**Hand-over note after the visit to a car maker's battery plant**

They need a track-guided driverless carrier on which a car's traction battery is assembled as it travels between stations, resting on a lift-off pallet. We would build about 100 a year, in fleets of up to 50. Pack models change every few years, and a new one must not mean a new vehicle.

- **Pack:** 700 kg finished. Housing 1,930 x 1,520 x 105 mm, 1,730 mm over its side flanges. It rests on two rows 1,490 mm apart, three seats each at 760 mm pitch, with two 16.4 mm locating holes in one row, 1,520 mm apart. Tools push sideways with 1 kN. Top of pack 850 to 1,050 mm above the floor.
- **Stations:** they lift pallet and pack, at most 1,000 kg, on four pins for 32 mm sockets, set 1,328 x 1,680 mm, and offer 6 bar air from below. What stays between their posts may be 1,150 mm wide.
- **Travel:** 0.9 m/s; turns on the spot within a 3.2 m circle; stops within 0.6 m. ISO 3691-4.
- **Floor:** indoor concrete, up to 10 mm out of flat between wheels, with magnetic tape, tags and 48 V charging contacts 15 mm high. IP20.
- **Power:** 48 V, 1.7 kW. An eight-hour shift with top-up charges.
- **Mass:** 850 kg without the pack, for their service hoist.
- **People:** stop buttons within reach at both ends, good for a 250 N blow. Whatever reaches out past the body must take 800 N from someone leaning on its end.
- **Breakdown:** a dead vehicle is pushed away without tools, pack on board. The battery is changed with the pack on board too.

We have assembly, welding, machining and electrical shops. Our suppliers cover castings, forgings, mouldings, extrusions, sheet work, gears, heat treatment, coating and circuit boards.

# The design

**What the numbers ask for**

I set 700 kg as the working mass of the vehicle with frame and pallet. Adding up the pieces gives an estimate nearer 770 kg, so I size drives and structure for 770 + 700 = 1,470 kg, or 14.4 kN. I estimate the laden centre of gravity 110 mm behind the drive axle. The other cases are 800 N on the end of the longest arm, 250 N on a stop button, braking, and a twisted floor.

**A low vehicle under a high pack**

The pack's top must stand near 950 mm, while batteries and drives fit under a deck at 345 mm. A body as tall as the pallet would tie the vehicle to one pack model. An on-board lift would repeat what the stations already do. I therefore stand a welded tube frame on the vehicle and lay the pallet on it. The pack's top comes to 935 mm, and a new model needs only a new frame and pallet.

Two driven wheels steer by their speed difference. With their axle in the middle of the body, the farthest point, a button station at the rear, is 1.42 m away. With the axle at the front castors it would be over 1.9 m away, a 3.9 m circle.

**Grip on a floor that isn't flat**

Two fixed drive wheels and four fixed castors would leave a drive wheel hanging over a 10 mm hollow. Springs don't follow the payload: set for 3.2 kN on each wheel laden, they would take 6.4 of the empty vehicle's 7.5 kN and leave 1.1 kN for four castors.

Instead each drive sits on a rocker with a front castor at its other end, 150 mm and 377 mm from the pivot. The wheel gets 377/527 = 72% of the pivot's load, whatever that is. The rear castors share a pendulum axle, so the chassis stands on three pivots. The rockers allow 18 mm between wheel and castor, the pendulum 24 mm between its castors. The pads over these are 15 mm S355 plate, which sees about 155 MPa under the brakes; 20 mm pads would meet the deck after 16 mm.

Laden, the front pivots carry (535 - 110)/685 = 62% of 14.4 kN, or 4.5 kN each, and a wheel 3.2 kN. The price is sideways stability: from an estimated 0.39 g the laden chassis leans onto a pendulum stop.

The rockers are milled from 40 mm S355 plate. A casting would need a pattern, and its two seats would still have to be bored.

**Wheel torque and brakes**

At 0.3 m/s² and 2% rolling resistance each wheel needs (441 + 288) N x 0.1 m / 2 = 36 N m. A 750 W motor gives 2.4 N m; through 30:1 at 90% that is 65 N m at 100 rpm, or 1.05 m/s on a 200 mm wheel. The gearbox is rated at 110 N m.

The wheel runs on its own hollow shaft in two 32008 taper roller bearings. Its middle plane lies 1 mm outside the outer bearing, so the gearbox carries torque and hardly any wheel load.

A 3 N m spring-applied brake on each motor gives 90 N m at the wheel. While braking backward a wheel keeps an estimated 2.8 kN, and at a friction of 0.46 grips with 129 N m, so a laden wheel doesn't slide. Two brakes pull 1.8 kN, which is 1.2 m/s² and 0.45 m from full speed.

One Bowden cable draws both brake levers from a T-handle behind the hem of the front left corner.

**Past the wheel without a fixed frame**

The wheel lies 75 mm outside the rocker, so the outer pivot cheek takes (3.2 x 120 + 1.3 x 45)/141 = 3.1 kN of the pivot's 4.5. The base plate is open there for the wheel. A bolted S355 sill, 18 mm thick and milled to a 6 mm web beside the tyre, carries the load across to the battery rail. With it off, the wheel draws straight out. A welded sill would mean taking the drive out to change a tyre.

**Seats that can't be confused**

Frame and pallet each rest on four hardened seats, with a 30 mm round pin and a 26 mm diamond pin, so neither seats turned round. Gravity holds the pallet.

The frame needs more. Without its pallet, 800 N on the lip of the long rear arm's bracket tips it with 800 x 0.879 = 703 N m against about 430 N m of its own weight. Two M10 screws reach into grooved studs inside two posts and hold it down.

The pallet is aluminium. Its two 20 mm plates weigh about 42 kg each; in steel they would add some 160 kg and take an 876 kg lift past 1,000 kg. Twelve dowels are reamed through beams and plates together, so these stay together as a set.

Two pins locate the pack. Four bought side clamps hold it by springs and open on station air, so it stays gripped on the move.

**Shapes for a hundred a year**

The chassis is welded from laser-cut and folded S235 plate. Seats and pivot holes are faced or reamed after welding, since weld distortion would spoil them. Frame tubes are sawn S355.

The end covers are 3 mm ABS, thermoformed with 1.5 degrees of draft. Both come off one tool and differ only in their openings, which suits 200 a year. The skirts stand back from the covers, so a scanner in each of two opposite corners looks along both faces.

**Battery, leads and contacts**

Four 12 V, 60 Ah gel blocks store 2.9 kWh. Their tray runs out to the left on locking slides. The underside clears the floor contacts by 10 mm, and sprung shoes reach down to them. The charging contactor needs the on-board 24 V, so a flat battery must be charged through its own plug.

Motor, brake and encoder leads hang in slack loops beside the rockers. Each cover's leads pass one plug. Motors, gearboxes, brakes, castors, scanners, controllers and clamps are bought.

**Building and servicing it**

Chassis first, then the bench-built drives from the sides, the pendulum from below, electrical plate, battery, wheels, sills and covers. Frame and pallet are built separately and lowered on. For a wheel change the side is jacked up and panel, skirt and sill come off.

**Check against the brief**

- Speed 0.9 m/s: met by calculation, 1.05 m/s. Payload 700 kg: static load met in the castor pads, 155 MPa against a yield of 355; fatigue at their welds is to be worked out before release.
- Pack height: met, 935 mm. Pack seats, station pins and air: met, six supports and four 32 mm sockets at the given pitches, and an air coupling under each side.
- 1 kN sideways: met; the 16 mm round pin alone sees 5 MPa of shear, and the M12 screw under its support 1 kN x 86 mm / 30 mm = 2.9 kN, of the 49 that class 8.8 bears.
- Width between posts: met, 1,040 mm over the frame's corner plates.
- Station lift: met by estimate, 876 kg.
- Turning circle: met, 2.8 m.
- Stopping in 0.6 m: to be tested. Braking takes 0.45 m, which leaves 0.14 s for reaction. If scanner, controller and brakes need longer, the speed must be limited to 0.9 m/s, which gives 0.33 m and 0.3 s.
- Floor 10 mm out of flat: met. Where a drive wheel, its front castor and the rear castor on the other side all stand 10 mm high, the pendulum needs 10 + 10 = 20 of its 24 mm. With 16 mm it would reach a stop and load would shift between the wheels, and a wheel that loses load loses braking grip. Where both drive wheels stand 10 mm high the chassis pitches too, and a rocker needs 10 + 10 x 377/685 = 15.5 of its 18 mm.
- Contacts 15 mm high: met on level floor. Missed where the floor under them stands 10 mm high, which uses up the clearance, or over 7 mm low, out of the shoes' reach: can the buyer level it there before release? Tape and tags: a tape sensor at each end and a tag reader in the base plate, to be tested.
- 1.7 kW: met by estimate. Accelerating at full speed takes 850 W at the motor shafts, and the controls at most 240 W.
- Shift endurance: not shown. Driving without a break takes about (290 + 240) W x 8 h = 4.2 kWh, and 2.9 are stored: how long can the buyer leave a vehicle on the contacts?
- IP20 and ISO 3691-4: to be tested.
- 850 kg: about 770 kg by estimate, to be weighed.
- 800 N: met on the button arms, 27 MPa in the long one with the load at its bracket's lip, and on the sheets that also stick out. Loaded at its lip, a single button bracket of 6 mm sheet sees 800 N x 78 mm / 540 mm³ = 115 MPa, and the data tag's bracket of 10 mm sheet 800 N x 189 mm / 1,500 mm³ = 101 MPa, against a yield near 190. In 4 and 5 mm sheet they would see about 260 and 400 MPa, and could give way under someone leaning on them. A pallet wing sees 13 MPa, and an empty pallet is tipped with 408 N m against 820 of its own weight.
- Stop buttons: met, two at each end. 250 N: met in the metal parts, 27 MPa in a button bracket, and 125 N x 67 mm / 80 mm³ = 104 MPa in each of the two rests behind a cover's button. The ABS between these is to be tested.
- Pushing a dead vehicle: the release needs no tools; the effort is to be tested.
- Battery change under load: met, once the left panel and skirt are off.
- New pack model: met; two screws and two plugs free the frame.
- Cost: not costed.

design.py (build123d, millimetres) builds the pieces and their assembly, and ends with product, the parts list, where each made piece names the folder of its shop programs. Its other words: bodies: what moves as one, the first standing still; joins: how the copies of a body hold; joints: a tree, each at 0 in the pose drawn; after: joints that move first; holds_by: the pair that keeps a setting, or hand, or load; lifts_off: kept on by its weight, or free to be pulled out; stops: copies that meet at the end of a range; couples: gears, screws, belts and cables; rolls: how it runs on the floor; cables: drawn only; order: each copy with the way it comes from, and how far; show: about six seconds of the product at work; comes_out: pulls right out; along: threaded on before the wire is fixed; carries: the load of its use; yearly: how many are made in a year; spec: the ratings, loads, sizes and flows of such a product; drives: what moves each axis; tools: tool points with their payload; unit: two parts of one bought reducer or screw; tolerances: datums, sizes and fits that matter, by piece. Part 1 of 6:

FILE: design.py
"""Track-guided carrier for battery pack assembly: vehicle, carrier frame and pallet."""

import functools
import math

from build123d import *


# ---------------------------------------------------------------- body: it runs along y, the front is -y; right is +x, as seen from the front
HALF_W, HALF_L = 500, 700
TOP, HEM, CLEARANCE = 345, 120, 25  # deck, lower edge of the covers, underside
BEVEL, SHOULDER, EDGE_R = 45, 50, 16
PANEL_SEAM, COVER_SEAM, SEAM = 425, 515, 2
CORNERS = [(1, -1), (-1, -1), (-1, 1), (1, 1)]
SIDES = (1, -1)
EDGE_BREAK = 0.3  # chamfer on the cut edges that a hand meets, on pieces too large to tumble

# End covers
COVER_WALL, COVER_DRAFT = 3, 1.5  # draft for the forming tool
BROW_Y, BROW = 560, 18  # where the top begins to fall, and by how many degrees
CREASE, DESK, DESK_HALF_W, DESK_FLARE = 250, 27, 377, 24  # the sunken control face
STEP_Y, STEP = 548, 48  # the vented step behind it
DESK_R, RIM_R = 4, 7
TONGUE_HALF_W = 230
VENTS, VENT_PITCH, VENT_L, VENT_W, VENT_DOWN = 11, 65, 40, 8, 14
WINDOW_W, WINDOW_H, WINDOW_Z, NICK_W, NICK_H = 32, 38, 172, 10, 16  # for the scanner's display
CONTROLS_UP, BUTTON_HOLE = 72, 22.3
ANTENNA_X, ANTENNA_D, ANTENNA_STUD = 181, 76, 16
DISPLAY_X, DISPLAY_SIZE = -275, (150, 104)  # the rear cover's controls
KEYPAD_X, KEYPAD_SIZE = 215, (240, 84)
BEZEL_T, BEZEL_LAP, BEZEL_SCREW = 4, 14, 7
KEY_SWITCH_X = -115
LAMP_DOWN, LAMP_L, LAMP_W, LAMP_SCREWS, LAMP_SEAT = 64, 100, 40, 76, 6.5
COVER_LATCH, LATCH_HOLE = (203, 505), 12.5  # the wide hole takes up the scatter of the welded lugs
REST_PITCH, REST_W, REST_T, REST_UP = 80, 30, 4, (45, 100)  # two rests that take a blow on the stop button
HOOK_SIZE, HOOK_HALF_L, HOOK_PLAY = (12, 8), 55, 0.5  # catches behind the rests, so that an unscrewed cover stays until it is lifted
COVER_BACK, COVER_NOTCH = PANEL_SEAM + 1, COVER_SEAM + SEAM

# Side panels, deck and skirts
SKIN_T, PANEL_INNER = 2, 190
PANEL_TOP_LATCH = (228, 350)
HANDLE_Z, HANDLE_HOLE = 207, (96, 70)
HATCH_HALF_W, HATCH_HALF_L, HATCH_SLOT_X, HATCH_SLOT = 122, 383, 45, (26, 11)
HATCH_SCREWS = [(sx * 90, sy * 370) for sx, sy in CORNERS]
DECK_SCREWS = [(sx * 156, y) for sx in SIDES for y in (-380, -130, 130, 380)]
CLIP_X, CLIP_SCREWS, CLIP_SIZE, CLIP_REACH, CLIP_GAP = 178, 20, 40, 30, 1
PANEL_STOP_Y, PANEL_STOP_Z, PANEL_STOP_TOP, PANEL_STOP_SCREWS, PANEL_STOP_W, PANEL_STOP_T = 338, 135, 160, 24, 44, 4
SKIRT_T, SKIRT_Y, SKIRT_X, SKIRT_BEVEL, SKIRT_TOP = 5, 635, 425, 75, 165  # the scanners stand outside both faces and look along them
SKIRT_INNER = SKIRT_X - SKIRT_T
SKIRT_SCREW_Z, STUB_Y, STUB_SCREW_Y = 62, 335, 300  # the right skirt ends at a welded stub
OVAL_X, OVAL_Z, OVAL_SIZE, OVAL_T, TRIM_SCREW_Z = 50, 48, (46, 26), 3, 82
GUARD_TOP, GUARD_Y = 85, 710

# Welded chassis
BASE_T, BULKHEAD_T, TOP_FRAME_T, CASTOR_DECK_T, SHOULDER_T = 10, 10, 15, 15, 5
BASE_TOP = CLEARANCE + BASE_T
BAY_Y = PANEL_SEAM - BULKHEAD_T
FRAME_TOP = TOP - SKIN_T
TOP_FRAME_HALF_W = 435
LUG_W, LUG_L, LUG_T, LUG_HOLE = 24, 65, 12, 37
COVER_LUG_W, COVER_LUG_T = 40, 10
COLUMN_D, COLUMN_THREAD, COLUMN_TOP = 50, 20, TOP + 2
LIFT_D, LIFT_T, LIFT_Z = 60, 25, 240
PLUG_X, PLUG_HOLE, PLUG_SCREWS = 254, 22, 52
WINDOW_R = 20  # corners of the cable ways and hand holes
BULKHEAD_WINDOWS = [(0, 260, 440, 124), (395, 245, 90, 90), (-395, 245, 90, 90), (0, 95, 200, 70)]  # x, z, width, height
BULKHEAD_TOOLING = [(s * 330, 70) for s in SIDES]  # holes that hold it down while its edges are chamfered
HATCH_WINDOW, DRIVE_WINDOW, DRIVE_WINDOW_PITCH = (210, 706), (200, 275), 365
DECK_WINDOW, DECK_WINDOW_PITCH, DECK_WINDOW_Y, DECK_INSET, DECK_Y = (90, 64), 230, -588, 2, 668
ROCKER_WINDOW, ROCKER_SILL, DRIVER_HOLE = (147, 37), 125, 20
SILL_T, SILL_WEB, SILL_RELIEF, SILL_R = 18, 6, 106, 5  # a bolted bar outside each wheel, thinned to a web this far to both sides of the axle
SILL_Y, SILL_Z, SILL_NECK, SILL_TONGUE = (-242, 126), (37, 115), -117, 75  # its tongue passes under the pivot pin and the keeper
SILL_NECK_R, SILL_CHAMFER = 30, 3  # the tongue's root sweeps up round them; the lower inner edge clears the welds on the base plate
SILL_SCREWS, SILL_END_SCREWS, SILL_SINK = [(y, 57.5) for y in (-229, -205, -154, -130)], (70, 100), 11  # M10 into the outer cheek, M8 into the battery rail's end
SILL_X = SKIRT_INNER - SILL_T
GROMMET_WALL, GROMMET_LIP = 2, 5

# Castors
CASTOR_X, CASTOR_Y, CASTOR_H, CASTOR_D, CASTOR_TRAIL = 300, 527, 135, 100, 40
CASTOR_PLATE, CASTOR_HOLES = (135, 110, 12), (105, 80)
CASTOR_DECK_TOP = SKIRT_TOP + CASTOR_DECK_T
CASTOR_RACE = CASTOR_PLATE[2] + 10  # the swivel's parting, below the top face
CASTOR_AXLE = CASTOR_H - CASTOR_D / 2

# Drives, measured along the axle from the vehicle's middle
WHEEL_D, WHEEL_W, WHEEL_X, WHEEL_RIM, WHEEL_WEB = 200, 70, 375, 172, 8
AXLE_Z = WHEEL_D / 2
WHEEL_PCD, WHEEL_BOLTS, WHEEL_PILOT = 72, 8, 50
# Each arm is a rocker, with the drive behind its pivot and a front castor ahead: the wheel takes 72% of the pivot's load
PIVOT_Y, PIVOT_Z = -150, 90
ARM_X, ARM_T, ARM_BOSS, ARM_BOTTOM, ARM_KNEE, ARM_NOSE, ARM_R = CASTOR_X, 40, 140, 50, -190, (-410, 90), 12
ARM_IN, ARM_OUT = ARM_X - ARM_T / 2, ARM_X + ARM_T / 2
ARM_BORE, ARM_PCD, ARM_BOLT_ANGLE = 90, 120, 30
ARM_BOLTS = [(sx * ARM_PCD / 2 * math.cos(math.radians(ARM_BOLT_ANGLE)), sy * ARM_PCD / 2 * math.sin(math.radians(ARM_BOLT_ANGLE))) for sx, sy in CORNERS]
TAIL_T, TAIL_W, TAIL_END, TAIL_NECK, TAIL_SCREWS, TAIL_THREAD = 15, 80, -285, -430, (-380, -305), 24  # the front castor's bracket
FIT, LEAD_IN = 0.04, 0.8  # play of a pilot, chamfer of a seat
HUB_PILOT, HUB_FLANGE, HUB_L, HUB_SHOULDER = 6, 15, 64, 60
INNER_BEARING, OUTER_BEARING = 15, 35  # the outer rings' backs, from the hub's flange face
SHAFT_END, SHAFT_RELIEF, SHAFT_FLANGE, SHAFT_FLANGE_D, SHAFT_FLANGE_T, SHAFT_PILOT = -16, 3, 66, 90, 12, 8
SHAFT_BORE, SHAFT_BORE_END, SHAFT_HOLLOW, SHAFT_PITCH = 22, 30, 30, 1.5
WHEEL_FACE = ARM_OUT + SHAFT_FLANGE + SHAFT_FLANGE_T
LOCK_NUT_D, LOCK_NUT_T, LOCK_NUT_SLOT = 58, 9, (6, 2.5)  # KM8, DIN 981
TAB_WASHER_D, TAB_WASHER_RING, TAB_WASHER_T, TAB_W, TAB_REACH = 62, 50, 1.25, 5.8, 17.5  # MB8, DIN 5406
TAB_SLOT_W, TAB_SLOT_FLOOR, TAB_SLOT_END, TAB_SLOT_R = 6.2, 16, -2, 2
RATIO, GEARBOX_L, GEARBOX_FLANGE, GEARBOX_KEY = 30, 100, 12, 46
MOTOR_SQUARE, MOTOR_PILOT, MOTOR_PCD, MOTOR_SHAFT, MOTOR_L, MOTOR_FLANGE = 80, 70, 90, 19, 95, 10
MOTOR_FACE = ARM_IN - GEARBOX_L
MOTOR_BOLTS = [(sx * MOTOR_PCD / math.sqrt(8), sy * MOTOR_PCD / math.sqrt(8)) for sx, sy in CORNERS]
ENCODER_PLATE_D, ENCODER_PLATE_T, ENCODER_PILOT, CAP_H, CAP_WALL = 96, 5, 34, 21, 2
CAP_SCREWS = [(-32, -20), (32, -20)]
PIVOT_D, PIVOT_L, KEEPER_T, KEEPER_BITE, KEEPER_SCREWS, KEEPER_UP = 25, 168, 6, 4, 36, 19
SLEEVE_L, SLEEVE_D, SLEEVE_SEAT, SLEEVE_PRESS, SLEEVE_BORE = 120, 56, 50, 0.06, 28  # its two bushes stand 95 apart and bear 4 MPa, or 7 with side grip
CHEEK_T, CHEEK_TOP, CHEEK_HEEL, CHEEK_TOE, END_PLAY = 12, 125, 38, 110, 0.2
SHIM_D, SHIM_T = 35, 1  # DIN 988, picked on assembly to leave that play between the welded cheeks
WHEEL_WELL = (ARM_IN - 20, HALF_W, 88)
KEYWAY = (6, SHAFT_BORE / 2 + 2.8)  # DIN 6885: width, and reach from the axis


def tilt(ahead, up, to):
    """The angle that lifts a point, so far ahead of the pivot and above it, to that height above it."""
    return math.degrees(math.asin(to / math.hypot(ahead, up)) - math.atan2(up, ahead))


# The castor's bracket meets the deck above it, or the sill of its window: 2 degrees each way, 18 mm between castor and wheel
SWING = (-tilt(PIVOT_Y + CASTOR_Y + CASTOR_PLATE[1] / 2, CASTOR_H + TAIL_T - PIVOT_Z, SKIRT_TOP - PIVOT_Z), tilt(PIVOT_Y + PANEL_SEAM, ROCKER_SILL - PIVOT_Z, CASTOR_H - PIVOT_Z))

# Both rear castors ride on a pendulum axle, so the chassis stands on three pivots and a twist of the floor takes no load off a wheel
PENDULUM_Y, PENDULUM_H, PENDULUM_HALF_L = 535, 80, 190  # the beam is as thick as a swing arm, and takes the same sleeve, bushes and pin
PENDULUM_Z = CASTOR_H - PENDULUM_H / 2
CASTOR_PAD_T, CASTOR_PAD_ROOT, CASTOR_PAD_NECK = 15, 110, 60
FORK_W, FORK_T, FORK_EYE, FORK_SCREWS = 120, 12, 30, [(sx * 45, y) for sx in SIDES for y in (470, 550)]
FORK_Z = SKIRT_TOP - FORK_T
# A castor's pad meets the deck above it: 2.3 degrees each way, 24 mm between the two castors
PENDULUM_SWING = tilt(CASTOR_X + CASTOR_PLATE[0] / 2, CASTOR_H + CASTOR_PAD_T - PENDULUM_Z, SKIRT_TOP - PENDULUM_Z)

# Supply, controls and sensors
BLOCK_SIZE, BLOCK_PITCH, BLOCKS, BLOCK_POLE = (170, 228, 200), 171, 4, 80
TRAY_T, TRAY_W, TRAY_L, TRAY_H, TRAY_Z, STRAP_W, STRAP_X, STRAP_SCREW_X, STRAP_TOE = 3, 240, 780, 60, 43, 40, 345, 371, 386
TRAY_END_H, HAND_HOLE, HAND_HOLE_UP = 150, (110, 32), 110
SLIDE_L, SLIDE_H, SLIDE_T, SLIDE_WALL, SLIDE_Z, SLIDE_SCREWS = 800, 71, 19, 2, 80, (-360, -BLOCK_PITCH, BLOCK_PITCH, 360)
BATTERY_RAIL, BATTERY_RAIL_THREAD = (15, 80), 16
BATTERY_RAIL_PITCH = TRAY_W + 2 * SLIDE_T + BATTERY_RAIL[0]
BATTERY_Y = BAY_Y - (BATTERY_RAIL_PITCH + BATTERY_RAIL[0]) / 2
SIDE_OVAL_Y = BATTERY_Y - BATTERY_RAIL_PITCH / 2  # the front rail's middle, in line with the skirts' rear screws
STRAP_SLOT, FOAM_T, FOAM_GAP = 12, 8, 5.5  # the cellular rubber under the strap, and the gap that it is squeezed to
BATTERY_PLUG_AT, BATTERY_PLUG_SCREWS = (-295, 266), (-45, -20)  # x and z of the parting, on the rear bulkhead
ISOLATOR_AT, ISOLATOR_D, ISOLATOR_DEEP, ISOLATOR_SCREWS, ISOLATOR_STUDS, KNOB_HOLE = (-280, 77), 50, 46, 48, 26, 76  # y and z, behind the right skirt
PLATE_Z, PLATE_T, PLATE_HALF_W, PLATE_Y = 130, 2, 245, (-408, -105)
PLATE_TOP = PLATE_Z + PLATE_T
PILLAR_D, PILLAR_THREAD = 20, 14
PILLARS = [(sx * 228, y) for sx in SIDES for y in (-305, -135)]
RAIL_Y, RAIL_L, RAIL_H, RAIL_SCREWS = -352, 420, 7.5, (-190, 0, 190)  # EN 60715 top hat 35 x 7.5
DUCT_Y, DUCT_SCREWS = -274, (-150, 150)
MODULES = {"Converter": (-175, 60, 80), "Terminal row": (-113, 60, 50), "Safety controller": (-47, 68, 80), "Vehicle controller": (49, 120, 80), "IO block": (134, 45, 70), "Wireless client": (179, 40, 75)}  # x, width, height
AMPLIFIER_X, AMPLIFIER_Y, AMPLIFIER_SCREWS = 160, -182, 112
BOARD_Y, BOARD_SIZE, BOARD_T, BOARD_UP = -182, (150, 100), 1.6, 10
BOARD_HOLES = [(sx * (BOARD_SIZE[0] / 2 - 5), sy * (BOARD_SIZE[1] / 2 - 5)) for sx, sy in CORNERS] + [(0, s * 28) for s in SIDES]
COLLECTOR_Y, COLLECTOR_WINDOW, COLLECTOR_SCREWS = -295, (140, 110), (170, 90)
READER_Y, READER_WINDOW, READER_SCREWS = -150, (84, 84), 110
SWITCHGEAR_Y, SWITCHGEAR_SCREWS = 490, 84
SWITCHGEAR_X = {"Cover socket": -165, "Charge contactor": -88, "Precharge unit": -8, "Main contactor": 72, "Sounder": 148}  # on the front deck; the rear one has its socket, and the fuse in the sounder's place
COVER_BOX_X, COVER_BOX_Z, COVER_BOX_SIZE = -150, 208, (110, 40, 66)
TAPE_PLATE_T, TAPE_SENSOR_SIZE, TAPE_SCREW_X = 10, (200, 28, 24), 65
EARTH_STRAP_AT = (150, 330)  # beside the track of the floor contacts
SCANNER_AT, SCANNER_Z, SCANNER_BACK, SCANNER_SCREWS, SCANNER_SCREW_Z, SCANNER_FOOT, BRACKET_T = (438, 643), 88, 43, 40, 218, 71, 4
TAPE_SENSOR_Z = CLEARANCE + TAPE_SENSOR_SIZE[1] / 2
RAIL_TOP, BOARD_Z = PLATE_TOP + RAIL_H, PLATE_TOP + BOARD_UP
DUCT_SIZE, HANGING_DUCT_X, HANGING_DUCT_Y = 40, 150, (-50, 350)
BLOCK_X = [(k - (BLOCKS - 1) / 2) * BLOCK_PITCH for k in range(BLOCKS)]
BLOCK_Z, STRAP_H = TRAY_Z + TRAY_T, BLOCK_SIZE[2] + FOAM_GAP
BOARD_PLUG_PITCH, BOARD_PLUG_ROW, BRAKE_ENABLE_AT = 26, 42, (60, 12)

# Seats of the frame and the pallet, their insides
PAD_D, PAD_T, PAD_BORE, PAD_FLOOR = 80, 16, 24, 5
PIN_D, DIAMOND_D, PIN_PLAY, PIN_H, PIN_TAPER, PIN_TIP = 30, 26, 0.3, 45, 25, 6  # unequal, so that neither frame nor pallet seats turned round; the points catch 10 mm to each side
SHANK_D, SHANK_L, SHANK_PRESS, SHANK_HOLE = 20, 30, 0.04, 17  # 20 s6 in H7
PIN_SINK, PIN_SINK_D = 4, 32  # the pins' shoulders lie in a counterbore of their pads
REST_BLOCK_W, REST_BLOCK_HOLES, REST_BLOCK_HOLE = 70, 50, (8, 10)
LIFT_OFF, ROOT_R = 60, 0.8  # lift that clears the pins; inside corners of hardened pieces

# Carrier frame
TUBE, TUBE_WALL = 60, 4
POST_X, POST_Y, CORNER_X, CORNER_Y = 320, 470, 475, 720
FOOT_W, FOOT_T, POST_CAP_T = 80, 12, 8
FOOT_Z, FRAME_Z = COLUMN_TOP + PAD_T, 620
CORNER_PLATE_W, CORNER_PLATE_T, CORNER_TOP = 90, 17, 714
DIAGONAL = math.degrees(math.atan2(CORNER_Y, CORNER_X))
RAIL_INNER = CORNER_X - TUBE / 2
DIAGONAL_HALF = RAIL_INNER / math.cos(math.radians(DIAGONAL))
DIAGONAL_GAP = TUBE / 2 / math.sin(math.radians(2 * DIAGONAL))
END_BAR_Y, END_BAR_T, END_BAR_HOLES, END_BAR_PITCH, END_BAR_HOLE = 745, 10, 19, 45, 13
GUSSET_T, GUSSET_REACH, GUSSET_KNEE, GUSSET_DROP, GUSSET_R, GUSSET_TOE = 8, 215, (48, 92), 240, 70, 10
TIE_SIZE, TIE_Z, LOW_RAIL, LOW_RAIL_Z, SMALL_WALL = (30, 50), 480, 30, 415, 4
SHELF_W, SHELF_L, SHELF_LIP, SHELF_SCREWS = 250, 760, 18, (-330, -110, 110, 330)
JUNCTION_X, JUNCTION_SCREWS, COUPLER_SCREWS = -205, 100, 70
PROFILE, PROFILE_CORE, PROFILE_THREAD, BUTTON_X, SHORT_ARM, LONG_ARM = 45, 8.5, 22, 292.5, 140, 520  # 45 x 90 slotted profile
PROFILE_SLOT, PROFILE_CELL = [(5, 1), (5, -4), (10, -4), (10, -7), (4.5, -12.5)], (18, 37)  # half a 10 mm slot; the hollow between the cores
BUTTON_PLATE_T, BUTTON_SLOPE, BUTTON_DOWN, BUTTON_SCREWS, TWIN_PITCH, TWIN_BAR_T = 6, 110, 58, 50, 96, 6  # 800 N on a bracket's lip bend it to 115 MPa
POST_L = FRAME_Z - POST_CAP_T - FOOT_Z - FOOT_T
CORNER_POST_L = CORNER_TOP - CORNER_PLATE_T - FRAME_Z
SIDE_RAIL_L, TIE_L, LOW_RAIL_L = 2 * CORNER_Y - TUBE, 2 * POST_X - TUBE, 2 * POST_Y - TUBE
HALF_DIAGONAL_MITRE = 90 - 2 * DIAGONAL
VENT_HOLE = 6.5  # lets the air out of a closed tube while it is welded
TUBE_Z = FRAME_Z + TUBE / 2
GUSSET_START = (POST_Y + TUBE / 2 + GUSSET_T / 2 * math.cos(math.radians(DIAGONAL))) / math.sin(math.radians(DIAGONAL))
STAY_T = 8  # takes the long arm's moment from the end bar to the diagonal
STAY_L = END_BAR_Y - END_BAR_T - BUTTON_X * math.tan(math.radians(DIAGONAL)) - TUBE / 2 / math.cos(math.radians(DIAGONAL))
# A grooved stud stands on each rest block, inside its post; a screw through the post's wall reaches into the groove and keeps the frame down
POST_SCREW_Z, POST_SCREW_L, POST_BOSS_D, POST_BOSS_L, UNLOCK_TURNS = 410, 30, 20, 13, 6
ANCHOR_D, ANCHOR_H, ANCHOR_SPIGOT, ANCHOR_NECK, ANCHOR_GROOVE, ANCHOR_HOLE, FRAME_LIFT = 40, 62, 8, 20, 11, 44, 90
ANCHOR_GROOVE_Z = [POST_SCREW_Z - FOOT_Z - s * ANCHOR_GROOVE / 2 for s in SIDES]

# Pallet; it is symmetric about PALLET_Y
PALLET_Z, PALLET_T, PALLET_Y, PALLET_HALF_L = CORNER_TOP + PAD_T, 20, 140, 940
PALLET_TOP = PALLET_Z + PALLET_T
PALLET_INNER, PALLET_NOSE, PALLET_OUTER, PALLET_WING, PALLET_BEVEL, WING_HALF_L = 430, 665, 850, 985, 150, 440
WING_RAMP, LIGHTENING_X, LIGHTENING = 60, 745, (130, 420)
PALLET_BUSHES, PALLET_BUSH_HEAD_T = {PIN_D: (42, 46, 25), DIAMOND_D: (35, 39, 20)}, 5  # DIN 172 short, by bore: outside, head and length
BUSH_OVER, SEAT_UNDER = 0.03, 0.07  # n6 in U7, for a grip in aluminium
BEAM_SIZE, BEAM_HALF_L, BEAM_PITCH, BEAM_SCREWS = (50, 55), 598, 780, (460, 570)
BEAM_DOWEL, BEAM_DOWELS, BEAM_FACE_SCREWS = (12, 60), (490, 540), (0, 325)
RIB_X, RIB_SIZE, RIB_HALF_L, RIB_SCREWS = 610, (20, 55), 910, (-880, -440, 0, 440, 880)
FENCE_X, FENCE_SIZE, FENCE_HALF_L, FENCE_SCREWS = 973, (20, 45), 430, (-400, 0, 400)
NOSE_BAR_AT, NOSE_BAR_SIZE, NOSE_BAR_HALF_L, NOSE_BAR_SCREWS = (PALLET_INNER + 10, 40 - PALLET_HALF_L), (20, 20), 30, (-12, 18)
SUPPORT_X, SUPPORT_PITCH, SUPPORT_D, SUPPORT_H, SUPPORT_TIP, SUPPORT_TIP_H, SUPPORT_THREAD = 745, 760, 45, 80, 16, 12, 28
SPIGOT_D, SPIGOT_L, COLLAR_D, COLLAR_H = 20, 18, 60, 36
SUPPORT_FLAT, CLOCK_DOWEL, CLOCK_AT, CLOCK_DEEP = 5.2, (6, 20), 16, 10  # the diamond's 3 mm lands take 1.2 mm of error in the housing's pitch
SOCKET_X, SOCKET_Y, SOCKET_D, SOCKET_H, SOCKET_FLANGE, SOCKET_FLANGE_T, SOCKET_PCD, SOCKET_BORE, SOCKET_DEEP = 664, 840, 66, 85, 110, 14, 90, 32, 60
SHOE_T, SHOE_SCREWS = 20, [(755, 832), (820, 770), (820, 680)]
SHOE_OUTLINE = [(728, 885), (728, 825), (785, 775), (785, 650), (915, 650), (915, 730), (PALLET_OUTER, 730), (PALLET_OUTER, 786)]
SHOE_EYE, SHOE_EYE_D, SHOE_THREAD = (884, 690), 22, 14
CLAMP_X, CLAMP_Y, CLAMP_SCREWS = 905, (-180, 200), 100
COUPLING_AT, COUPLING_SIZE, COUPLING_SCREWS = (925, 410), (70, 230, 15), 36  # its two screws, from PALLET_Y
TAG_X, TAG_W, TAG_Y, TAG_Z, TAG_SCREWS, TAG_T = -295, 90, -788, 712, 50, 10  # 800 N on the bracket's lip bend it to 101 MPa
TAG_GUARD_T, TAG_GUARD_L, TAG_GUARD_H = 2, 38, 70
TRUNK_SIZE, TRUNK_SCREWS, TRUNK_CLIP = (840, 40, 22), (-350, 350), 44
TRUNK_SLOT = 9  # the oblong holes in its back give each screw 2 mm either way
BEAM_ROWS, SUPPORT_ROWS = [k * BEAM_PITCH for k in (-1, 0, 1)], [k * SUPPORT_PITCH for k in (-1, 0, 1)]
BEAM_THREAD = 14
TAG_PLACE = (TAG_X, TAG_Y - 46)

# Battery housing, the workpiece
PACK_HALF_W, PACK_FRONT, PACK_L, PACK_H, PACK_SILL, PACK_FLANGE, PACK_FLANGE_T = 760, -800, 1930, 105, 30, 105, 22
PACK_RIBS, PACK_RIB_FIRST, PACK_RIB_PITCH, PACK_RIB_T, PACK_RIB_H, PACK_RIB_HOLES = 6, 190, 315, 24, 92, (150, 330, 520)
PACK_CHAMBERS, PACK_BEAD = [(3, 14), (21, 52), (58, 79), (84, 101)], 6  # floor and ceiling of each chamber of the sills; the leg of the welds
PACK_EYES, PACK_LUG = (-745, -390, -312, -230, -68, 570, 720, 1070), (36, 24, 40)
PACK_BRACKET, PACK_BRACKET_Z, PACK_BRACKET_H = [(375, 0), (585, 0), (585, 50), (480, 90), (375, 75)], 14, 72  # x, and how far out from the end wall
PACK_BOSSES = {(400, 52): (390, 440), (480, 62): (440, 485, 525), (560, 32): (545,)}  # each boss of a bracket, and where its ribs meet the wall
PACK_Z = PALLET_TOP + SUPPORT_H

# Standard screws: coarse pitch, clearance hole, and the heads of ISO 4762 and ISO 7380 (diameter, height, key)
PITCH = {3: 0.5, 4: 0.7, 5: 0.8, 6: 1, 8: 1.25, 10: 1.5, 12: 1.75, 16: 2}
CLEAR = {3: 3.4, 4: 4.5, 5: 5.5, 6: 6.6, 8: 9, 10: 11, 12: 13.5}
WIDE = {6: 7, 8: 10.5}  # clearance holes over threads whose place depends on a weld
COUNTERBORE = {8: 15, 10: 18}
CAP_HEAD = {3: (5.5, 3, 2.5), 4: (7, 4, 3), 5: (8.5, 5, 4), 6: (10, 6, 5), 8: (13, 8, 6), 10: (16, 10, 8), 12: (18, 12, 10)}
BUTTON_HEAD = {4: (7.6, 2.2, 2.5), 5: (9.5, 2.75, 3), 6: (10.5, 3.3, 4), 8: (14, 4.4, 5), 10: (17.5, 5.5, 6)}
WASHERS = {5: (5.3, 10, CLIP_GAP), 10: (10.5, 20, 2), 12: (13, 35, 5), 16: (17, 30, 3)}  # ISO 7089, and DIN 6340 for M12: bore, outside, thickness
THIN_NUT = (16, 24, 8)

# Taper roller bearing 32008
TAPER_BORE, TAPER_OD, TAPER_T, TAPER_CUP, TAPER_R = 40, 68, 19, 14.5, 1
TAPER_ROLLER, TAPER_ROLLERS, TAPER_ANGLE, TAPER_LEAN, TAPER_APEX, TAPER_REACH = 6.6, 22, 13.86, 12.36, -114.3, 126.2
# Shaft seal 50 x 72 x 8 and flanged sintered bush 25 x 32 x 32
SEAL_D, SEAL_OD, SEAL_W, SEAL_PRESS = 50, 72, 8, 0.3
BUSH_OD, BUSH_L, BUSH_FLANGE, BUSH_T, BUSH_PRESS = 32, 32, 39, 3.5, 0.05
# Self-clinching nuts (body and shank by thread, height, the shank's length) and standoff M3
CLINCH, CLINCH_H, CLINCH_SHANK_L, STANDOFF_D = {4: (7.9, 5.4), 5: (8.7, 6.4)}, 2, 0.9, 4.2
# Spring-applied brake, 3 N m, with a centring spigot on its back and a hand lever
BRAKE_OD, BRAKE_L, BRAKE_PCD, BRAKE_SLEEVE, BRAKE_FLANGE, BRAKE_DISC, BRAKE_PLATE, BRAKE_GAP = 87, 42.3, 72, 8, 6, 6, 5, 0.2
BRAKE_BORE, BRAKE_HUB, BRAKE_HUB_L = 14, 24, 18
BRAKE_BOLTS = [(BRAKE_PCD / 2 * math.cos(math.radians(a)), BRAKE_PCD / 2 * math.sin(math.radians(a))) for a in (30, 150, 270)]
BRAKE_COIL = BRAKE_FLANGE + BRAKE_DISC + BRAKE_PLATE + BRAKE_GAP
BRAKE_LEADS, BRAKE_SPIGOT = BRAKE_COIL + 5, 3
LEVER_AT, LEVER_REACH, LEVER_W, LEVER_T, LEVER_THROW, TRUNNION_D, TRUNNION_L = 31, 95, 8, 3, 10, 7, 5
YOKE_R = ENCODER_PLATE_D / 2 + 3  # the yoke swings in over the encoder's plate and cap
BRAKE_SWITCH, BRAKE_SWITCH_TURN = (20, 13, 8), 45  # it feels the yoke at rest, and stands this far ahead of the top
# One Bowden cable draws both levers together: its sheath bears on the left one, its wire on the right. Its handle hangs behind the hem of the front left corner
RELEASE_STROKE = round(2 * LEVER_REACH * math.sin(math.radians(LEVER_THROW)))
RELEASE_D, RELEASE_UP, RELEASE_DOWN, RELEASE_ROD, RELEASE_COLLAR, RELEASE_GRIP, RELEASE_DROP = 16, 30, 20, 8, (11, 5), (70, 14), 54
SHEATH_D, WIRE_D, SHEATH_BEND = 5, 2, 10
# Keys: width, length, the seat's distance from the axis, and the middle's place along the shaft
OUTPUT_KEY, MOTOR_KEY, BRAKE_KEY = (6, 32, 7.5, GEARBOX_KEY), (6, 20, 6, 19), (5, 16, 4, -MOTOR_L - BRAKE_FLANGE - BRAKE_HUB_L / 2)
MOTOR_SOCKETS = [(30, 22, 22), (68, 15, 15)]  # power and feedback: behind the flange face, diameter, height
# Magnetic ring encoder 32
RING_D, RING_BORE, RING_W, RING_HUB, RING_H, RING_GAP = 31.8, 12, 10, 22, 18, 0.5
HEAD_SIZE, HEAD_SINK = (35, 25, 10), 3.2
HEAD_SCREWS = [(sx * 14, RING_D / 2 + RING_GAP + 17) for sx in SIDES]
HEAD_END = RING_D / 2 + RING_GAP + HEAD_SIZE[1]
RING_SET_Z = RING_W + 4
RING_KEY = (4, 10, 3.5, -MOTOR_L - BRAKE_L - ENCODER_PLATE_T - RING_H / 2)
# Stop button for a 22.3 mm hole
STOP_D, STOP_COLLAR, STOP_HEAD, STOP_RISE, STOP_DEEP, LEGEND_T = 22, 29.5, 40, 39, 47, 1
# Switchgear and controls
POLE_D, POLE_H, POLE_LUG, BOOT_WALL, BOOT_GRIP = 18, 14, 8, 3, 1.2
BATTERY_PLUG_SIZE, BATTERY_PLUG_LAP, BATTERY_PLUG_POLES = (63, 46, 21), 22, 24
SWITCHGEAR_H, STUD_PITCH, FLANGE_T = 58, 50, 4
PORT_H, PORT_ROWS = 8, 64
AMPLIFIER_H, AMPLIFIER_ROWS = 55, 66
COLLECTOR_H, SHOE_PITCH, SHOE_DROP, SHOE_GUIDE, SHOE_STROKE = 60, 70, 27, 25, 17  # floor contacts 15 high press the shoes in by 7, and clear the chassis by 10
COVER_SOCKET_SIZE, COVER_PLUG_SIZE, COVER_PLUG_INSERT, COVER_PLUG_X = (70, 70, 30), (28, 40, 42), (20, 32, 14), 18
# Fittings of the body and the carrier
LATCH_SHANK = 12
SCANNER_TOP, SCANNER_R = 240, 45
BEZEL_DEPTH = 32
PLUG_H = 72
PLUG_GLAND = Plane((0, 6, PLUG_H - 8), z_dir=(0, 1, 1))
STATION_W, STATION_BASE, STATION_H, GLAND_L = 84, 24, 54, 16
STATION_ARCH, STATION_SCREWS, STATION_LABEL, STATION_GUARD = (66, 14, 3), 68, (52, 16), (37, 42)  # the arch's span, rise and wall; the guard's radius and height
START_D, START_H = 88, 20
JUNCTION_SIZE, JUNCTION_GLANDS = (150, 95, 70), [(up, out) for up in (50, 90) for out in (22, 48)]
CLAMP_FOOT, CLAMP_SIZE, CLAMP_LIP, CLAMP_STROKE, CLAMP_PORT = 72, (74, 180, 46), 18, 20, (12, 8)
CLAMP_RAMP, CLAMP_RESERVE = 20, 5  # the jaw stalls with its ramp on the flange's edge, this far short of its own stop
HOSE_D, HOSE_BORE, HOSE_GRIP = 6, 4, 15
CLAMP_TOP, SADDLE_SCREWS, SADDLE_FLOOR = CLAMP_FOOT + CLAMP_SIZE[2], (36, 50), 4
COUPLING_PORT = (0, 138, 32)

SLEEVE_MARGIN = BUSH_T + END_PLAY + SHIM_T
CHEEK_SPAN = SLEEVE_L + 2 * SLEEVE_MARGIN + CHEEK_T
CHEEK_X = [SILL_X - CHEEK_T - inward for inward in (CHEEK_SPAN, 0)]  # the inboard face of each cheek
SLEEVE_X = CHEEK_X[0] + CHEEK_T + SLEEVE_MARGIN
FORK_Y = [PENDULUM_Y + ARM_X - x for x in CHEEK_X]  # the rear face of each cheek of the pendulum's fork
SILL_HOLES = {10: SILL_SCREWS, 8: [(SIDE_OVAL_Y, z) for z in SILL_END_SCREWS]}
UP = (Align.CENTER, Align.CENTER, Align.MIN)
DOWN = (Align.CENTER, Align.CENTER, Align.MAX)
CUT = Mode.SUBTRACT

# ---------------------------------------------------------------- sections of bent sheet: (line of one face, thickness to its left, inside radius)
BODY_LINE = [(HALF_W, HEM), (HALF_W, TOP - SHOULDER), (HALF_W - SHOULDER, TOP)]
PANEL_SECTION = ([*BODY_LINE, (PANEL_INNER, TOP)], SKIN_T, EDGE_R - SKIN_T)
SHOULDER_SECTION = ([*BODY_LINE, (TONGUE_HALF_W + SEAM, TOP)], SHOULDER_T, EDGE_R - SHOULDER_T)
SKIRT_HALF = [(SKIRT_X - SKIRT_BEVEL, -SKIRT_Y), (SKIRT_X, SKIRT_BEVEL - SKIRT_Y), (SKIRT_X, -PANEL_SEAM)]
END_SKIRT_SECTION = ([(-x, y) for x, y in SKIRT_HALF[::-1]] + SKIRT_HALF, SKIRT_T, 6)
PANEL_STOP_SECTION = ([(HALF_W - SKIN_T, HEM + 4), (HALF_W - SKIN_T, PANEL_STOP_TOP), (SKIRT_X + 1, PANEL_STOP_TOP)], PANEL_STOP_T, PANEL_STOP_T)
GUARD_SECTION = ([(226, -SKIRT_Y - SKIRT_T), (320, -GUARD_Y), (HALF_W - BEVEL, -GUARD_Y), (HALF_W, BEVEL - GUARD_Y), (HALF_W, -470), (SKIRT_X + 3, -432)], SKIRT_T, 6)
SIDE_GUARD_SECTION = ([(SKIRT_X + 4, STUB_Y + 5), (HALF_W, 395), (HALF_W, 550), (392, 600)], SKIRT_T, 6)
SCANNER_BRACKET_SECTION = ([(SCANNER_BACK, 58), (SCANNER_BACK, 0), (SCANNER_BACK + 46, 0)], BRACKET_T, BRACKET_T)
TRAY_SECTION = ([(-TRAY_W / 2, TRAY_H), (-TRAY_W / 2, 0), (TRAY_W / 2, 0), (TRAY_W / 2, TRAY_H)], TRAY_T, TRAY_T)
STRAP_SECTION = ([(-STRAP_TOE, 0), (-STRAP_X, 0), (-STRAP_X, STRAP_H), (STRAP_X, STRAP_H), (STRAP_X, 0), (STRAP_TOE, 0)], TRAY_T, TRAY_T)
PLATE_SECTION = ([(PLATE_Y[0] + PLATE_T, -16), (PLATE_Y[0] + PLATE_T, 0), (PLATE_Y[1] - PLATE_T, 0), (PLATE_Y[1] - PLATE_T, -16)], PLATE_T, PLATE_T)
SHELF_SECTION = ([(-SHELF_W / 2, SHELF_LIP), (-SHELF_W / 2, 0), (SHELF_W / 2, 0), (SHELF_W / 2, SHELF_LIP)], SKIN_T, SKIN_T)
BUTTON_KNEE = -PROFILE / 2 - 7
BUTTON_SECTION = ([(0, PROFILE / 2), (0, BUTTON_KNEE), (BUTTON_SLOPE / math.sqrt(2), BUTTON_KNEE - BUTTON_SLOPE / math.sqrt(2))], BUTTON_PLATE_T, 9)
BEAM_TOP = PALLET_TOP + BEAM_SIZE[1]
TAG_SECTION = ([(TAG_Y - 66, TAG_Z), (TAG_Y, TAG_Z), (TAG_Y, BEAM_TOP), (PALLET_Y - BEAM_PITCH + BEAM_SIZE[0] / 2, BEAM_TOP)], TAG_T, 15)
TAG_GUARD_SECTION = ([(-TAG_W / 2, TAG_GUARD_H), (-TAG_W / 2, 0), (TAG_W / 2, 0), (TAG_W / 2, TAG_GUARD_H)], TAG_GUARD_T, TAG_GUARD_T)

# ---------------------------------------------------------------- outlines of turned pieces: (diameter, z)
HUB_OUTSIDE = [(ARM_BORE - FIT - 2, -HUB_PILOT), (ARM_BORE - FIT, 1 - HUB_PILOT), (ARM_BORE - FIT, 0), (ARM_BOSS - 2, 0), (ARM_BOSS, 1), (ARM_BOSS, HUB_FLANGE - 1), (ARM_BOSS - 2, HUB_FLANGE), (ARM_BORE, HUB_FLANGE), (ARM_BORE, HUB_L - 1), (ARM_BORE - 2, HUB_L)]
HUB_INSIDE = [(SEAL_OD + 1, HUB_L), (SEAL_OD, HUB_L - 1), (SEAL_OD, HUB_L - SEAL_W), (TAPER_OD + 1, HUB_L - SEAL_W), (TAPER_OD, HUB_L - SEAL_W - 1), (TAPER_OD, OUTER_BEARING), (HUB_SHOULDER, OUTER_BEARING),
              (HUB_SHOULDER, INNER_BEARING), (TAPER_OD, INNER_BEARING), (TAPER_OD, 1 - HUB_PILOT), (TAPER_OD + 2, -HUB_PILOT)]
SHAFT_SEAT = TAPER_BORE + 0.02  # m6
SHAFT_FACE = SHAFT_FLANGE + SHAFT_FLANGE_T
SHAFT_TIP = SHAFT_FACE + SHAFT_PILOT
SHAFT_OUTSIDE = [(TAPER_BORE - 2, SHAFT_END), (TAPER_BORE, SHAFT_END + 1), (TAPER_BORE, -1), (SHAFT_SEAT, -0.5), (SHAFT_SEAT, OUTER_BEARING + TAPER_T), (SEAL_D - 2, OUTER_BEARING + TAPER_T), (SEAL_D, OUTER_BEARING + TAPER_T + 2), (SEAL_D, SHAFT_FLANGE),
                 (SHAFT_FLANGE_D - 2, SHAFT_FLANGE), (SHAFT_FLANGE_D, SHAFT_FLANGE + 1), (SHAFT_FLANGE_D, SHAFT_FACE - 1), (SHAFT_FLANGE_D - 2, SHAFT_FACE), (WHEEL_PILOT - FIT, SHAFT_FACE), (WHEEL_PILOT - FIT, SHAFT_TIP - 1), (WHEEL_PILOT - FIT - 2, SHAFT_TIP)]
SHAFT_INSIDE = [(SHAFT_HOLLOW + 2, SHAFT_TIP), (SHAFT_HOLLOW, SHAFT_TIP - 1), (SHAFT_HOLLOW, SHAFT_BORE_END), (SHAFT_BORE, SHAFT_BORE_END), (SHAFT_BORE, SHAFT_END + 1), (SHAFT_BORE + 2, SHAFT_END)]
SHAFT_RELIEF_D = TAPER_BORE - 2.4
PIVOT_OUTSIDE = [(PIVOT_D - FIT - 2, 0), (PIVOT_D - FIT, 1), (PIVOT_D - FIT, PIVOT_L - 1), (PIVOT_D - FIT - 2, PIVOT_L)]
KEEPER_SLOT = CHEEK_SPAN + CHEEK_T + 2  # from the pin's inner end
SLEEVE_STEP, SLEEVE_BUSH = ARM_OUT - SLEEVE_X, BUSH_L - BUSH_T + 2
SLEEVE_OUTSIDE = [(SLEEVE_SEAT - 2, 0), (SLEEVE_SEAT + SLEEVE_PRESS, 2), (SLEEVE_SEAT + SLEEVE_PRESS, SLEEVE_STEP), (SLEEVE_D, SLEEVE_STEP), (SLEEVE_D, SLEEVE_L - 1), (SLEEVE_D - 2, SLEEVE_L)]
SLEEVE_MOUTH = [(BUSH_OD + 2 * LEAD_IN, 0), (BUSH_OD, LEAD_IN), (BUSH_OD, SLEEVE_BUSH), (SLEEVE_BORE, SLEEVE_BUSH)]
SLEEVE_INSIDE = [(d, SLEEVE_L - z) for d, z in SLEEVE_MOUTH] + SLEEVE_MOUTH[::-1]
PAD_OUTSIDE = [(PAD_D - 2, 0), (PAD_D, 1), (PAD_D, PAD_T - 2), (PAD_D - 4, PAD_T)]
PAD_INSIDE = [(PAD_BORE + 2, PAD_T), (PAD_BORE, PAD_T - 1), (PAD_BORE, PAD_FLOOR), (CLEAR[10], PAD_FLOOR), (CLEAR[10], 0)]
PIN_PAD_BORE = SHANK_D + 0.2
PIN_PAD_INSIDE = [(PIN_SINK_D + 2, PAD_T), (PIN_SINK_D, PAD_T - 1), (PIN_SINK_D, PAD_T - PIN_SINK), (PIN_PAD_BORE + 2, PAD_T - PIN_SINK), (PIN_PAD_BORE, PAD_T - PIN_SINK - 1), (PIN_PAD_BORE, 0)]
SHANK = SHANK_D + SHANK_PRESS
PIN_OUTSIDES = {d: [(SHANK - 2, -SHANK_L), (SHANK, 2 - SHANK_L), (SHANK, -PIN_SINK), (d - PIN_PLAY, -PIN_SINK), (d - PIN_PLAY, PIN_H - PIN_TAPER), (PIN_TIP, PIN_H)] for d in (PIN_D, DIAMOND_D)}
DIAMOND_FLAT, DIAMOND_FOOT = 9, -2  # the four relief flats stand this far from the axis and run out below the seat, so that a seated pair takes 0.7 mm of error in its pitch
ANCHOR_OUTSIDE = [(PAD_BORE - 2.2, -ANCHOR_SPIGOT), (PAD_BORE - 0.2, 1 - ANCHOR_SPIGOT), (PAD_BORE - 0.2, 0), (ANCHOR_D - 2, 0), (ANCHOR_D, 1), (ANCHOR_D, ANCHOR_H - 6), (ANCHOR_D - 12, ANCHOR_H)]
REST_OUTSIDE = [(SPIGOT_D - FIT - 2, -SPIGOT_L), (SPIGOT_D - FIT, 1 - SPIGOT_L), (SPIGOT_D - FIT, 0), (COLLAR_D - 2, 0), (COLLAR_D, 1),
                (COLLAR_D, COLLAR_H - 1), (COLLAR_D - 2, COLLAR_H), (SUPPORT_D, COLLAR_H), (SUPPORT_D, SUPPORT_H - 1), (SUPPORT_D - 2, SUPPORT_H)]
SUPPORT_OUTSIDE = REST_OUTSIDE + [(SUPPORT_TIP, SUPPORT_H), (SUPPORT_TIP, SUPPORT_H + SUPPORT_TIP_H / 2), (SUPPORT_TIP - 6, SUPPORT_H + SUPPORT_TIP_H)]
SOCKET_OUTSIDE = [(SOCKET_FLANGE - 2, -SOCKET_FLANGE_T), (SOCKET_FLANGE, 1 - SOCKET_FLANGE_T), (SOCKET_FLANGE, -1), (SOCKET_FLANGE - 2, 0), (SOCKET_D, 0), (SOCKET_D, SOCKET_H - 2), (SOCKET_D - 4, SOCKET_H)]
SOCKET_INSIDE = [(22, SOCKET_H), (22, SOCKET_DEEP - SOCKET_FLANGE_T), (SOCKET_BORE, SOCKET_DEEP - SOCKET_FLANGE_T), (SOCKET_BORE, 0), (SOCKET_BORE + 16, -SOCKET_FLANGE_T)]
SOCKET_SCREWS = [(SOCKET_PCD / 2 * math.cos(math.radians(a)), SOCKET_PCD / 2 * math.sin(math.radians(a))) for a in (0, 120, 240)]

# ---------------------------------------------------------------- faces that carry holes and fittings, at the front end


def leaning(origin, degrees):
    """A plane through origin that is tipped toward the front."""
    return Plane(Pos(origin) * Rot(degrees, 0, 0))


LEAN = math.tan(math.radians(COVER_DRAFT))
BROW_FACE = leaning((0, -BROW_Y, TOP), BROW)
DESK_FACE = leaning((0, -HALF_L, CREASE), DESK)
STEP_FACE = leaning((0, -STEP_Y, TOP), STEP)
BEVEL_FACES = {s: Plane((s * (HALF_W - BEVEL / 2), BEVEL / 2 - HALF_L, HEM), x_dir=(1, s, 0), z_dir=(s, -1, math.sqrt(2) * LEAN)) for s in SIDES}
LAMP_FACES = {s: Plane(BROW_FACE.from_local_coords((s * (HALF_W - SHOULDER / 2), -LAMP_DOWN, -SHOULDER / 2)), x_dir=BROW_FACE.y_dir, z_dir=Vector(s, 0, 0) + BROW_FACE.z_dir) for s in SIDES}
SHOULDER_FACE = Plane((HALF_W - SHOULDER / 2, 0, TOP - SHOULDER / 2), x_dir=(1, 0, -1), z_dir=(1, 0, 1))
SIDE_FACE = Plane.YZ.offset(HALF_W)
SKIRT_FACE = Plane.XZ.offset(SKIRT_Y)
SIDE_SKIRT_FACE = Plane.YZ.offset(SKIRT_X)
BUTTON_FACE = Plane(Pos(0, BUTTON_KNEE) * Rot(0, 0, -45) * Pos(BUTTON_DOWN, BUTTON_PLATE_T) * Rot(-90, 0, 0))
SCANNER_PLACE = Pos(SCANNER_AT[0], -SCANNER_AT[1], 0) * Rot(0, 0, 135)  # its x points into the vehicle
RELEASE_PLACE = Pos(-SCANNER_AT[0], -SCANNER_AT[1], CASTOR_DECK_TOP) * Rot(0, 0, 45)  # likewise, in the corner that has no scanner
ACROSS = Plane.XZ.location  # stands a section up across the vehicle
ALONG = Plane.YZ.location  # stands a section up along the vehicle
PANEL_LUG_Y = BAY_Y - LUG_HOLE
REST_FACE = DESK_FACE.offset(-COVER_WALL)
REST_KNEE, REST_TIP = (tuple(REST_FACE.from_local_coords((0, up, 0)))[1:] for up in REST_UP)
REST_SECTION = ([REST_TIP, REST_KNEE, (REST_KNEE[0], CASTOR_DECK_TOP)], REST_T, REST_T)

COVER_BOX = Plane((0, -HALF_L, HEM), x_dir=(1, 0, 0), z_dir=(0, 1, -LEAN)).location * Pos(COVER_BOX_X, HEM - COVER_BOX_Z, COVER_WALL)  # on the inside of the end wall


# ---------------------------------------------------------------- sketch helpers


def bend_line(section):
    """The straight stretches of a bent sheet's line, and the angle of each bend between them."""
    points, thickness, radius = section
    points = [Vector(*p) for p in points]
    ways = [(b - a).normalized() for a, b in zip(points, points[1:])]
    turns = [math.degrees(math.atan2(a.cross(b).Z, a.dot(b))) for a, b in zip(ways, ways[1:])]
    backs = [0, *[(radius + thickness * (turn > 0)) * math.tan(math.radians(abs(turn) / 2)) for turn in turns], 0]
    return [(points[k] + way * backs[k], points[k + 1] - way * backs[k + 1]) for k, way in enumerate(ways)], turns


def bent(section):
    """The cross-section of a bent sheet."""
    flats, _ = bend_line(section)
    ways = [(b - a).normalized() for a, b in flats]
    edges, ends = [], []
    for out in (0, section[1]):
        line = [(a + Vector(-w.Y, w.X) * out, b + Vector(-w.Y, w.X) * out) for (a, b), w in zip(flats, ways)]
        edges += [Edge.make_line(a, b) for a, b in line]
        edges += [Edge.make_tangent_arc(before[1], way, after[0]) for before, after, way in zip(line, line[1:], ways)]
        ends.append((line[0][0], line[-1][1]))
    return Face(Wire.combine(edges + [Edge.make_line(a, b) for a, b in zip(*ends)])[0])


def spun(outline):
    """Half the section of a turned piece, in the XZ plane."""
    return Face(Wire.make_polygon([(d / 2, 0, z) for d, z in outline]))


def solid(outline):
    """Closes an outline on the axis."""
    return [(0, outline[0][1]), *outline, (0, outline[-1][1])]


def grid(width, length, x=0, y=0):
    return [(x + sx * width / 2, y + sy * length / 2) for sx, sy in CORNERS]


def pair(pitch, x=0, y=0):
    """Two places, pitch apart along x."""
    return [(x + s * pitch / 2, y) for s in SIDES]


def upright_pair(pitch, x=0, y=0):
    """Two places, pitch apart along y."""
    return [(x, y + s * pitch / 2) for s in SIDES]


def discs(d, places):
    return [Face(Wire.make_circle(d / 2, Plane((x, y, 0)))) for x, y in places]


def bores(d, face, places, depth):
    """Round bars that reach depth into a face at these places, to be cut away."""
    return [Solid.make_cylinder(d / 2, depth + 1, Plane(face.from_local_coords((x, y, 1)), z_dir=-face.z_dir)) for x, y in places]


def in_section(face, frame=ACROSS):
    """A face of the vehicle as a bent piece sees it, which stands in that frame."""
    return Plane(frame.inverse() * face.location)


def tube_section(width, height, wall):
    with BuildSketch(Plane.YZ) as section:
        RectangleRounded(width, height, 2 * wall)
        RectangleRounded(width - 2 * wall, height - 2 * wall, wall, mode=CUT)
    return section.sketch


# ---------------------------------------------------------------- covers


@functools.cache
def hood(inset, back, foot):
    """The solid form of an end cover, inset below its outer skin."""
    facets = [Plane((0, -HALF_L, HEM), z_dir=(0, -1, LEAN)), Plane.XY.offset(TOP), BROW_FACE]
    for s in SIDES:
        facets += [Plane((s * HALF_W, 0, HEM), z_dir=(s, 0, LEAN)), BEVEL_FACES[s], Plane((s * (HALF_W - SHOULDER), 0, TOP), z_dir=(s, 0, 1)), LAMP_FACES[s]]
    cheeks = [Plane((s * DESK_HALF_W, -HALF_L, CREASE), z_dir=Vector(-s, 0, 0) + DESK_FACE.z_dir * math.tan(math.radians(DESK_FLARE))) for s in SIDES]
    with BuildPart() as scoop:
        with Locations((0, -HALF_L, TOP)):
            Box(2 * HALF_W, 400, 300)
        for face in (DESK_FACE, STEP_FACE, *cheeks):
            split(bisect_by=face.offset(-inset))
        fillet(scoop.edges().filter_by(lambda e: e.center().Z < TOP + 140 and e.center().Y > -HALF_L - 190), DESK_R + inset)
    with BuildPart() as form:
        with Locations((0, -back, foot)):
            Box(2 * HALF_W + 200, 600, 400, align=(Align.CENTER, Align.MAX, Align.MIN))
        for face in facets:
            split(bisect_by=face.offset(-inset), keep=Keep.BOTTOM)
        fillet(form.edges().filter_by(lambda e: e.center().Z > foot + 1 and e.center().Y < -back - 1), EDGE_R - inset)
        skin, hollow = form.part.shell(), scoop.part.shell()
        add(scoop.part, mode=CUT)
        fillet(form.edges(Select.LAST).filter_by(lambda e: all(s.distance_to(e @ 0.4) < 1e-3 for s in (hollow, skin))), RIM_R - inset)
    return form.part


def cover_holes(rear):
    """The drilled holes of an end cover: (diameter, face, places)."""
    holes = [(LATCH_HOLE, Plane.XY.offset(TOP), pair(2 * COVER_LATCH[0], y=-COVER_LATCH[1])), (BUTTON_HOLE, DESK_FACE, [(0, CONTROLS_UP)])]
    for face in LAMP_FACES.values():
        holes += [(CLEAR[4], face, pair(LAMP_SCREWS)), (13, face, [(0, 0)])]
    if rear:
        return holes + [(BUTTON_HOLE, DESK_FACE, [(KEY_SWITCH_X, CONTROLS_UP)]), (CLEAR[4], DESK_FACE, BEZEL_SCREWS)]
    return holes + [(ANTENNA_STUD + 0.5, DESK_FACE, [(ANTENNA_X, CONTROLS_UP)])]


def cover_openings(rear):
    """The routed openings of an end cover: name, face and sketch."""
    with BuildSketch() as vents:
        with Locations((0, -VENT_DOWN)), GridLocations(VENT_PITCH, 0, VENTS, 1):
            SlotOverall(VENT_L, VENT_W)
    with BuildSketch() as window:
        with Locations((0, WINDOW_Z - HEM)):
            RectangleRounded(WINDOW_W, WINDOW_H, 3.5)
        RectangleRounded(NICK_W, 2 * NICK_H, 3.5)
    with BuildSketch() as controls:
        for x, (width, height) in BEZELS:
            with Locations((x, CONTROLS_UP)):
                RectangleRounded(width - 2 * BEZEL_LAP, height - 2 * BEZEL_LAP, 4)
    return [("vents", STEP_FACE, vents.sketch), ("scanner window", BEVEL_FACES[1], window.sketch)] + [("control openings", DESK_FACE, controls.sketch)] * rear


BEZELS = [(DISPLAY_X, DISPLAY_SIZE), (KEYPAD_X, KEYPAD_SIZE)]
BEZEL_SCREWS = [place for x, (width, height) in BEZELS for place in grid(width - 2 * BEZEL_SCREW, height - 2 * BEZEL_SCREW, x, CONTROLS_UP)]


def end_cover(rear):
    openings = [face * sketch for _, face, sketch in cover_openings(rear)]
    outside, inside = hood(0, 300, HEM - 40), hood(COVER_WALL, 290, HEM - 50)
    with BuildPart() as cover:
        add(outside)
        add(inside, mode=CUT)
        split(bisect_by=Plane.XY.offset(HEM))
        split(bisect_by=Plane.XZ.offset(COVER_BACK))
        with Locations(*[(s * (TONGUE_HALF_W + 200), -COVER_NOTCH, HEM - 10) for s in SIDES]):
            Box(400, 200, 300, align=(Align.CENTER, Align.MIN, Align.MIN), mode=CUT)  # room for the shoulders
        for opening in openings:
            extrude(opening, 2 * COVER_WALL, both=True, mode=CUT)
        for d, face, places in cover_holes(rear):
            add(bores(d, face, places, 2 * COVER_WALL), mode=CUT)
    return cover.part


def make_front_cover():
    return end_cover(rear=False)


def make_rear_cover():
    return end_cover(rear=True)


def make_cover_hook():
    with BuildPart() as hook:
        Box(2 * HOOK_HALF_L, *HOOK_SIZE, align=(Align.MIN, Align.CENTER, Align.CENTER))
    return hook.part


PANEL_STOP_HOLES = [place for s in SIDES for place in pair(PANEL_STOP_SCREWS, s * PANEL_STOP_Y, PANEL_STOP_Z)]


def make_side_panel():
    with BuildPart() as panel:
        extrude(bent(PANEL_SECTION), PANEL_SEAM - SEAM, both=True)
        with BuildSketch(in_section(SIDE_FACE)):
            with Locations((0, HANDLE_Z)):
                RectangleRounded(*HANDLE_HOLE, 3)
        extrude(amount=-SKIN_T, mode=CUT)
        add(bores(LATCH_HOLE, in_section(SHOULDER_FACE), upright_pair(2 * PANEL_LUG_Y), SKIN_T), mode=CUT)
        add(bores(LATCH_HOLE, in_section(Plane.XY.offset(TOP)), upright_pair(2 * PANEL_TOP_LATCH[1], PANEL_TOP_LATCH[0]), SKIN_T), mode=CUT)
        add(bores(CLEAR[4], in_section(SIDE_FACE), PANEL_STOP_HOLES, SKIN_T), mode=CUT)
    return panel.part


def make_panel_stop():  # keeps the panel's hem from being pushed in
    with BuildPart() as stop:
        extrude(bent(PANEL_STOP_SECTION), PANEL_STOP_W / 2, both=True)
        add(bores(4, in_section(SIDE_FACE.offset(-SKIN_T)), pair(PANEL_STOP_SCREWS, y=PANEL_STOP_Z), PANEL_STOP_T), mode=CUT)
    return stop.part


CLIP_HOLES = [place for s in SIDES for place in upright_pair(CLIP_SCREWS, s * CLIP_X)]


def make_deck():
    with BuildPart() as deck:
        with BuildSketch():
            RectangleRounded(2 * (PANEL_INNER - SEAM), 2 * (PANEL_SEAM - SEAM), 2)
            RectangleRounded(2 * (HATCH_HALF_W + SEAM), 2 * (HATCH_HALF_L + SEAM), 6, mode=CUT)
            add(discs(CLEAR[5], DECK_SCREWS + CLIP_HOLES), mode=CUT)
        extrude(amount=SKIN_T)
    return deck.part


def make_hatch():
    with BuildPart() as hatch:
        with BuildSketch():
            RectangleRounded(2 * HATCH_HALF_W, 2 * HATCH_HALF_L, 4)
            with Locations(*pair(2 * HATCH_SLOT_X)):
                SlotOverall(*HATCH_SLOT, mode=CUT)
            add(discs(CLEAR[5], HATCH_SCREWS), mode=CUT)
        extrude(amount=SKIN_T)
    return hatch.part


def make_panel_clip():
    with BuildPart() as clip:
        with BuildSketch():
            with Locations((CLIP_REACH - CLIP_SIZE / 2, 0)):
                RectangleRounded(CLIP_SIZE, CLIP_SIZE, 4)
            add(discs(CLEAR[5], upright_pair(CLIP_SCREWS)), mode=CUT)
        extrude(amount=SKIN_T)
    return clip.part


SIDE_OVALS = pair(2 * SIDE_OVAL_Y, y=OVAL_Z)
SKIRT_SCREWS = {-1: [(-PANEL_LUG_Y, SKIRT_SCREW_Z)], 1: [(-PANEL_LUG_Y, SKIRT_SCREW_Z), (STUB_SCREW_Y, BASE_TOP + LUG_HOLE)]}


def skirt_plate(front, rear, holes=()):
    """A flat stretch of the side skirt; its x runs along the vehicle and its y up."""
    with BuildPart() as skirt:
        with BuildSketch():
            with Locations((front, CLEARANCE)):
                Rectangle(rear - front, SKIRT_TOP - CLEARANCE, align=(Align.MIN, Align.MIN))
            for d, places in holes:
                add(discs(d, places), mode=CUT)
        extrude(amount=SKIRT_T)
    return skirt.part


def make_side_skirt():
    return skirt_plate(SEAM - BAY_Y, BAY_Y - SEAM, [(WIDE[8], SIDE_OVALS + SKIRT_SCREWS[-1])])
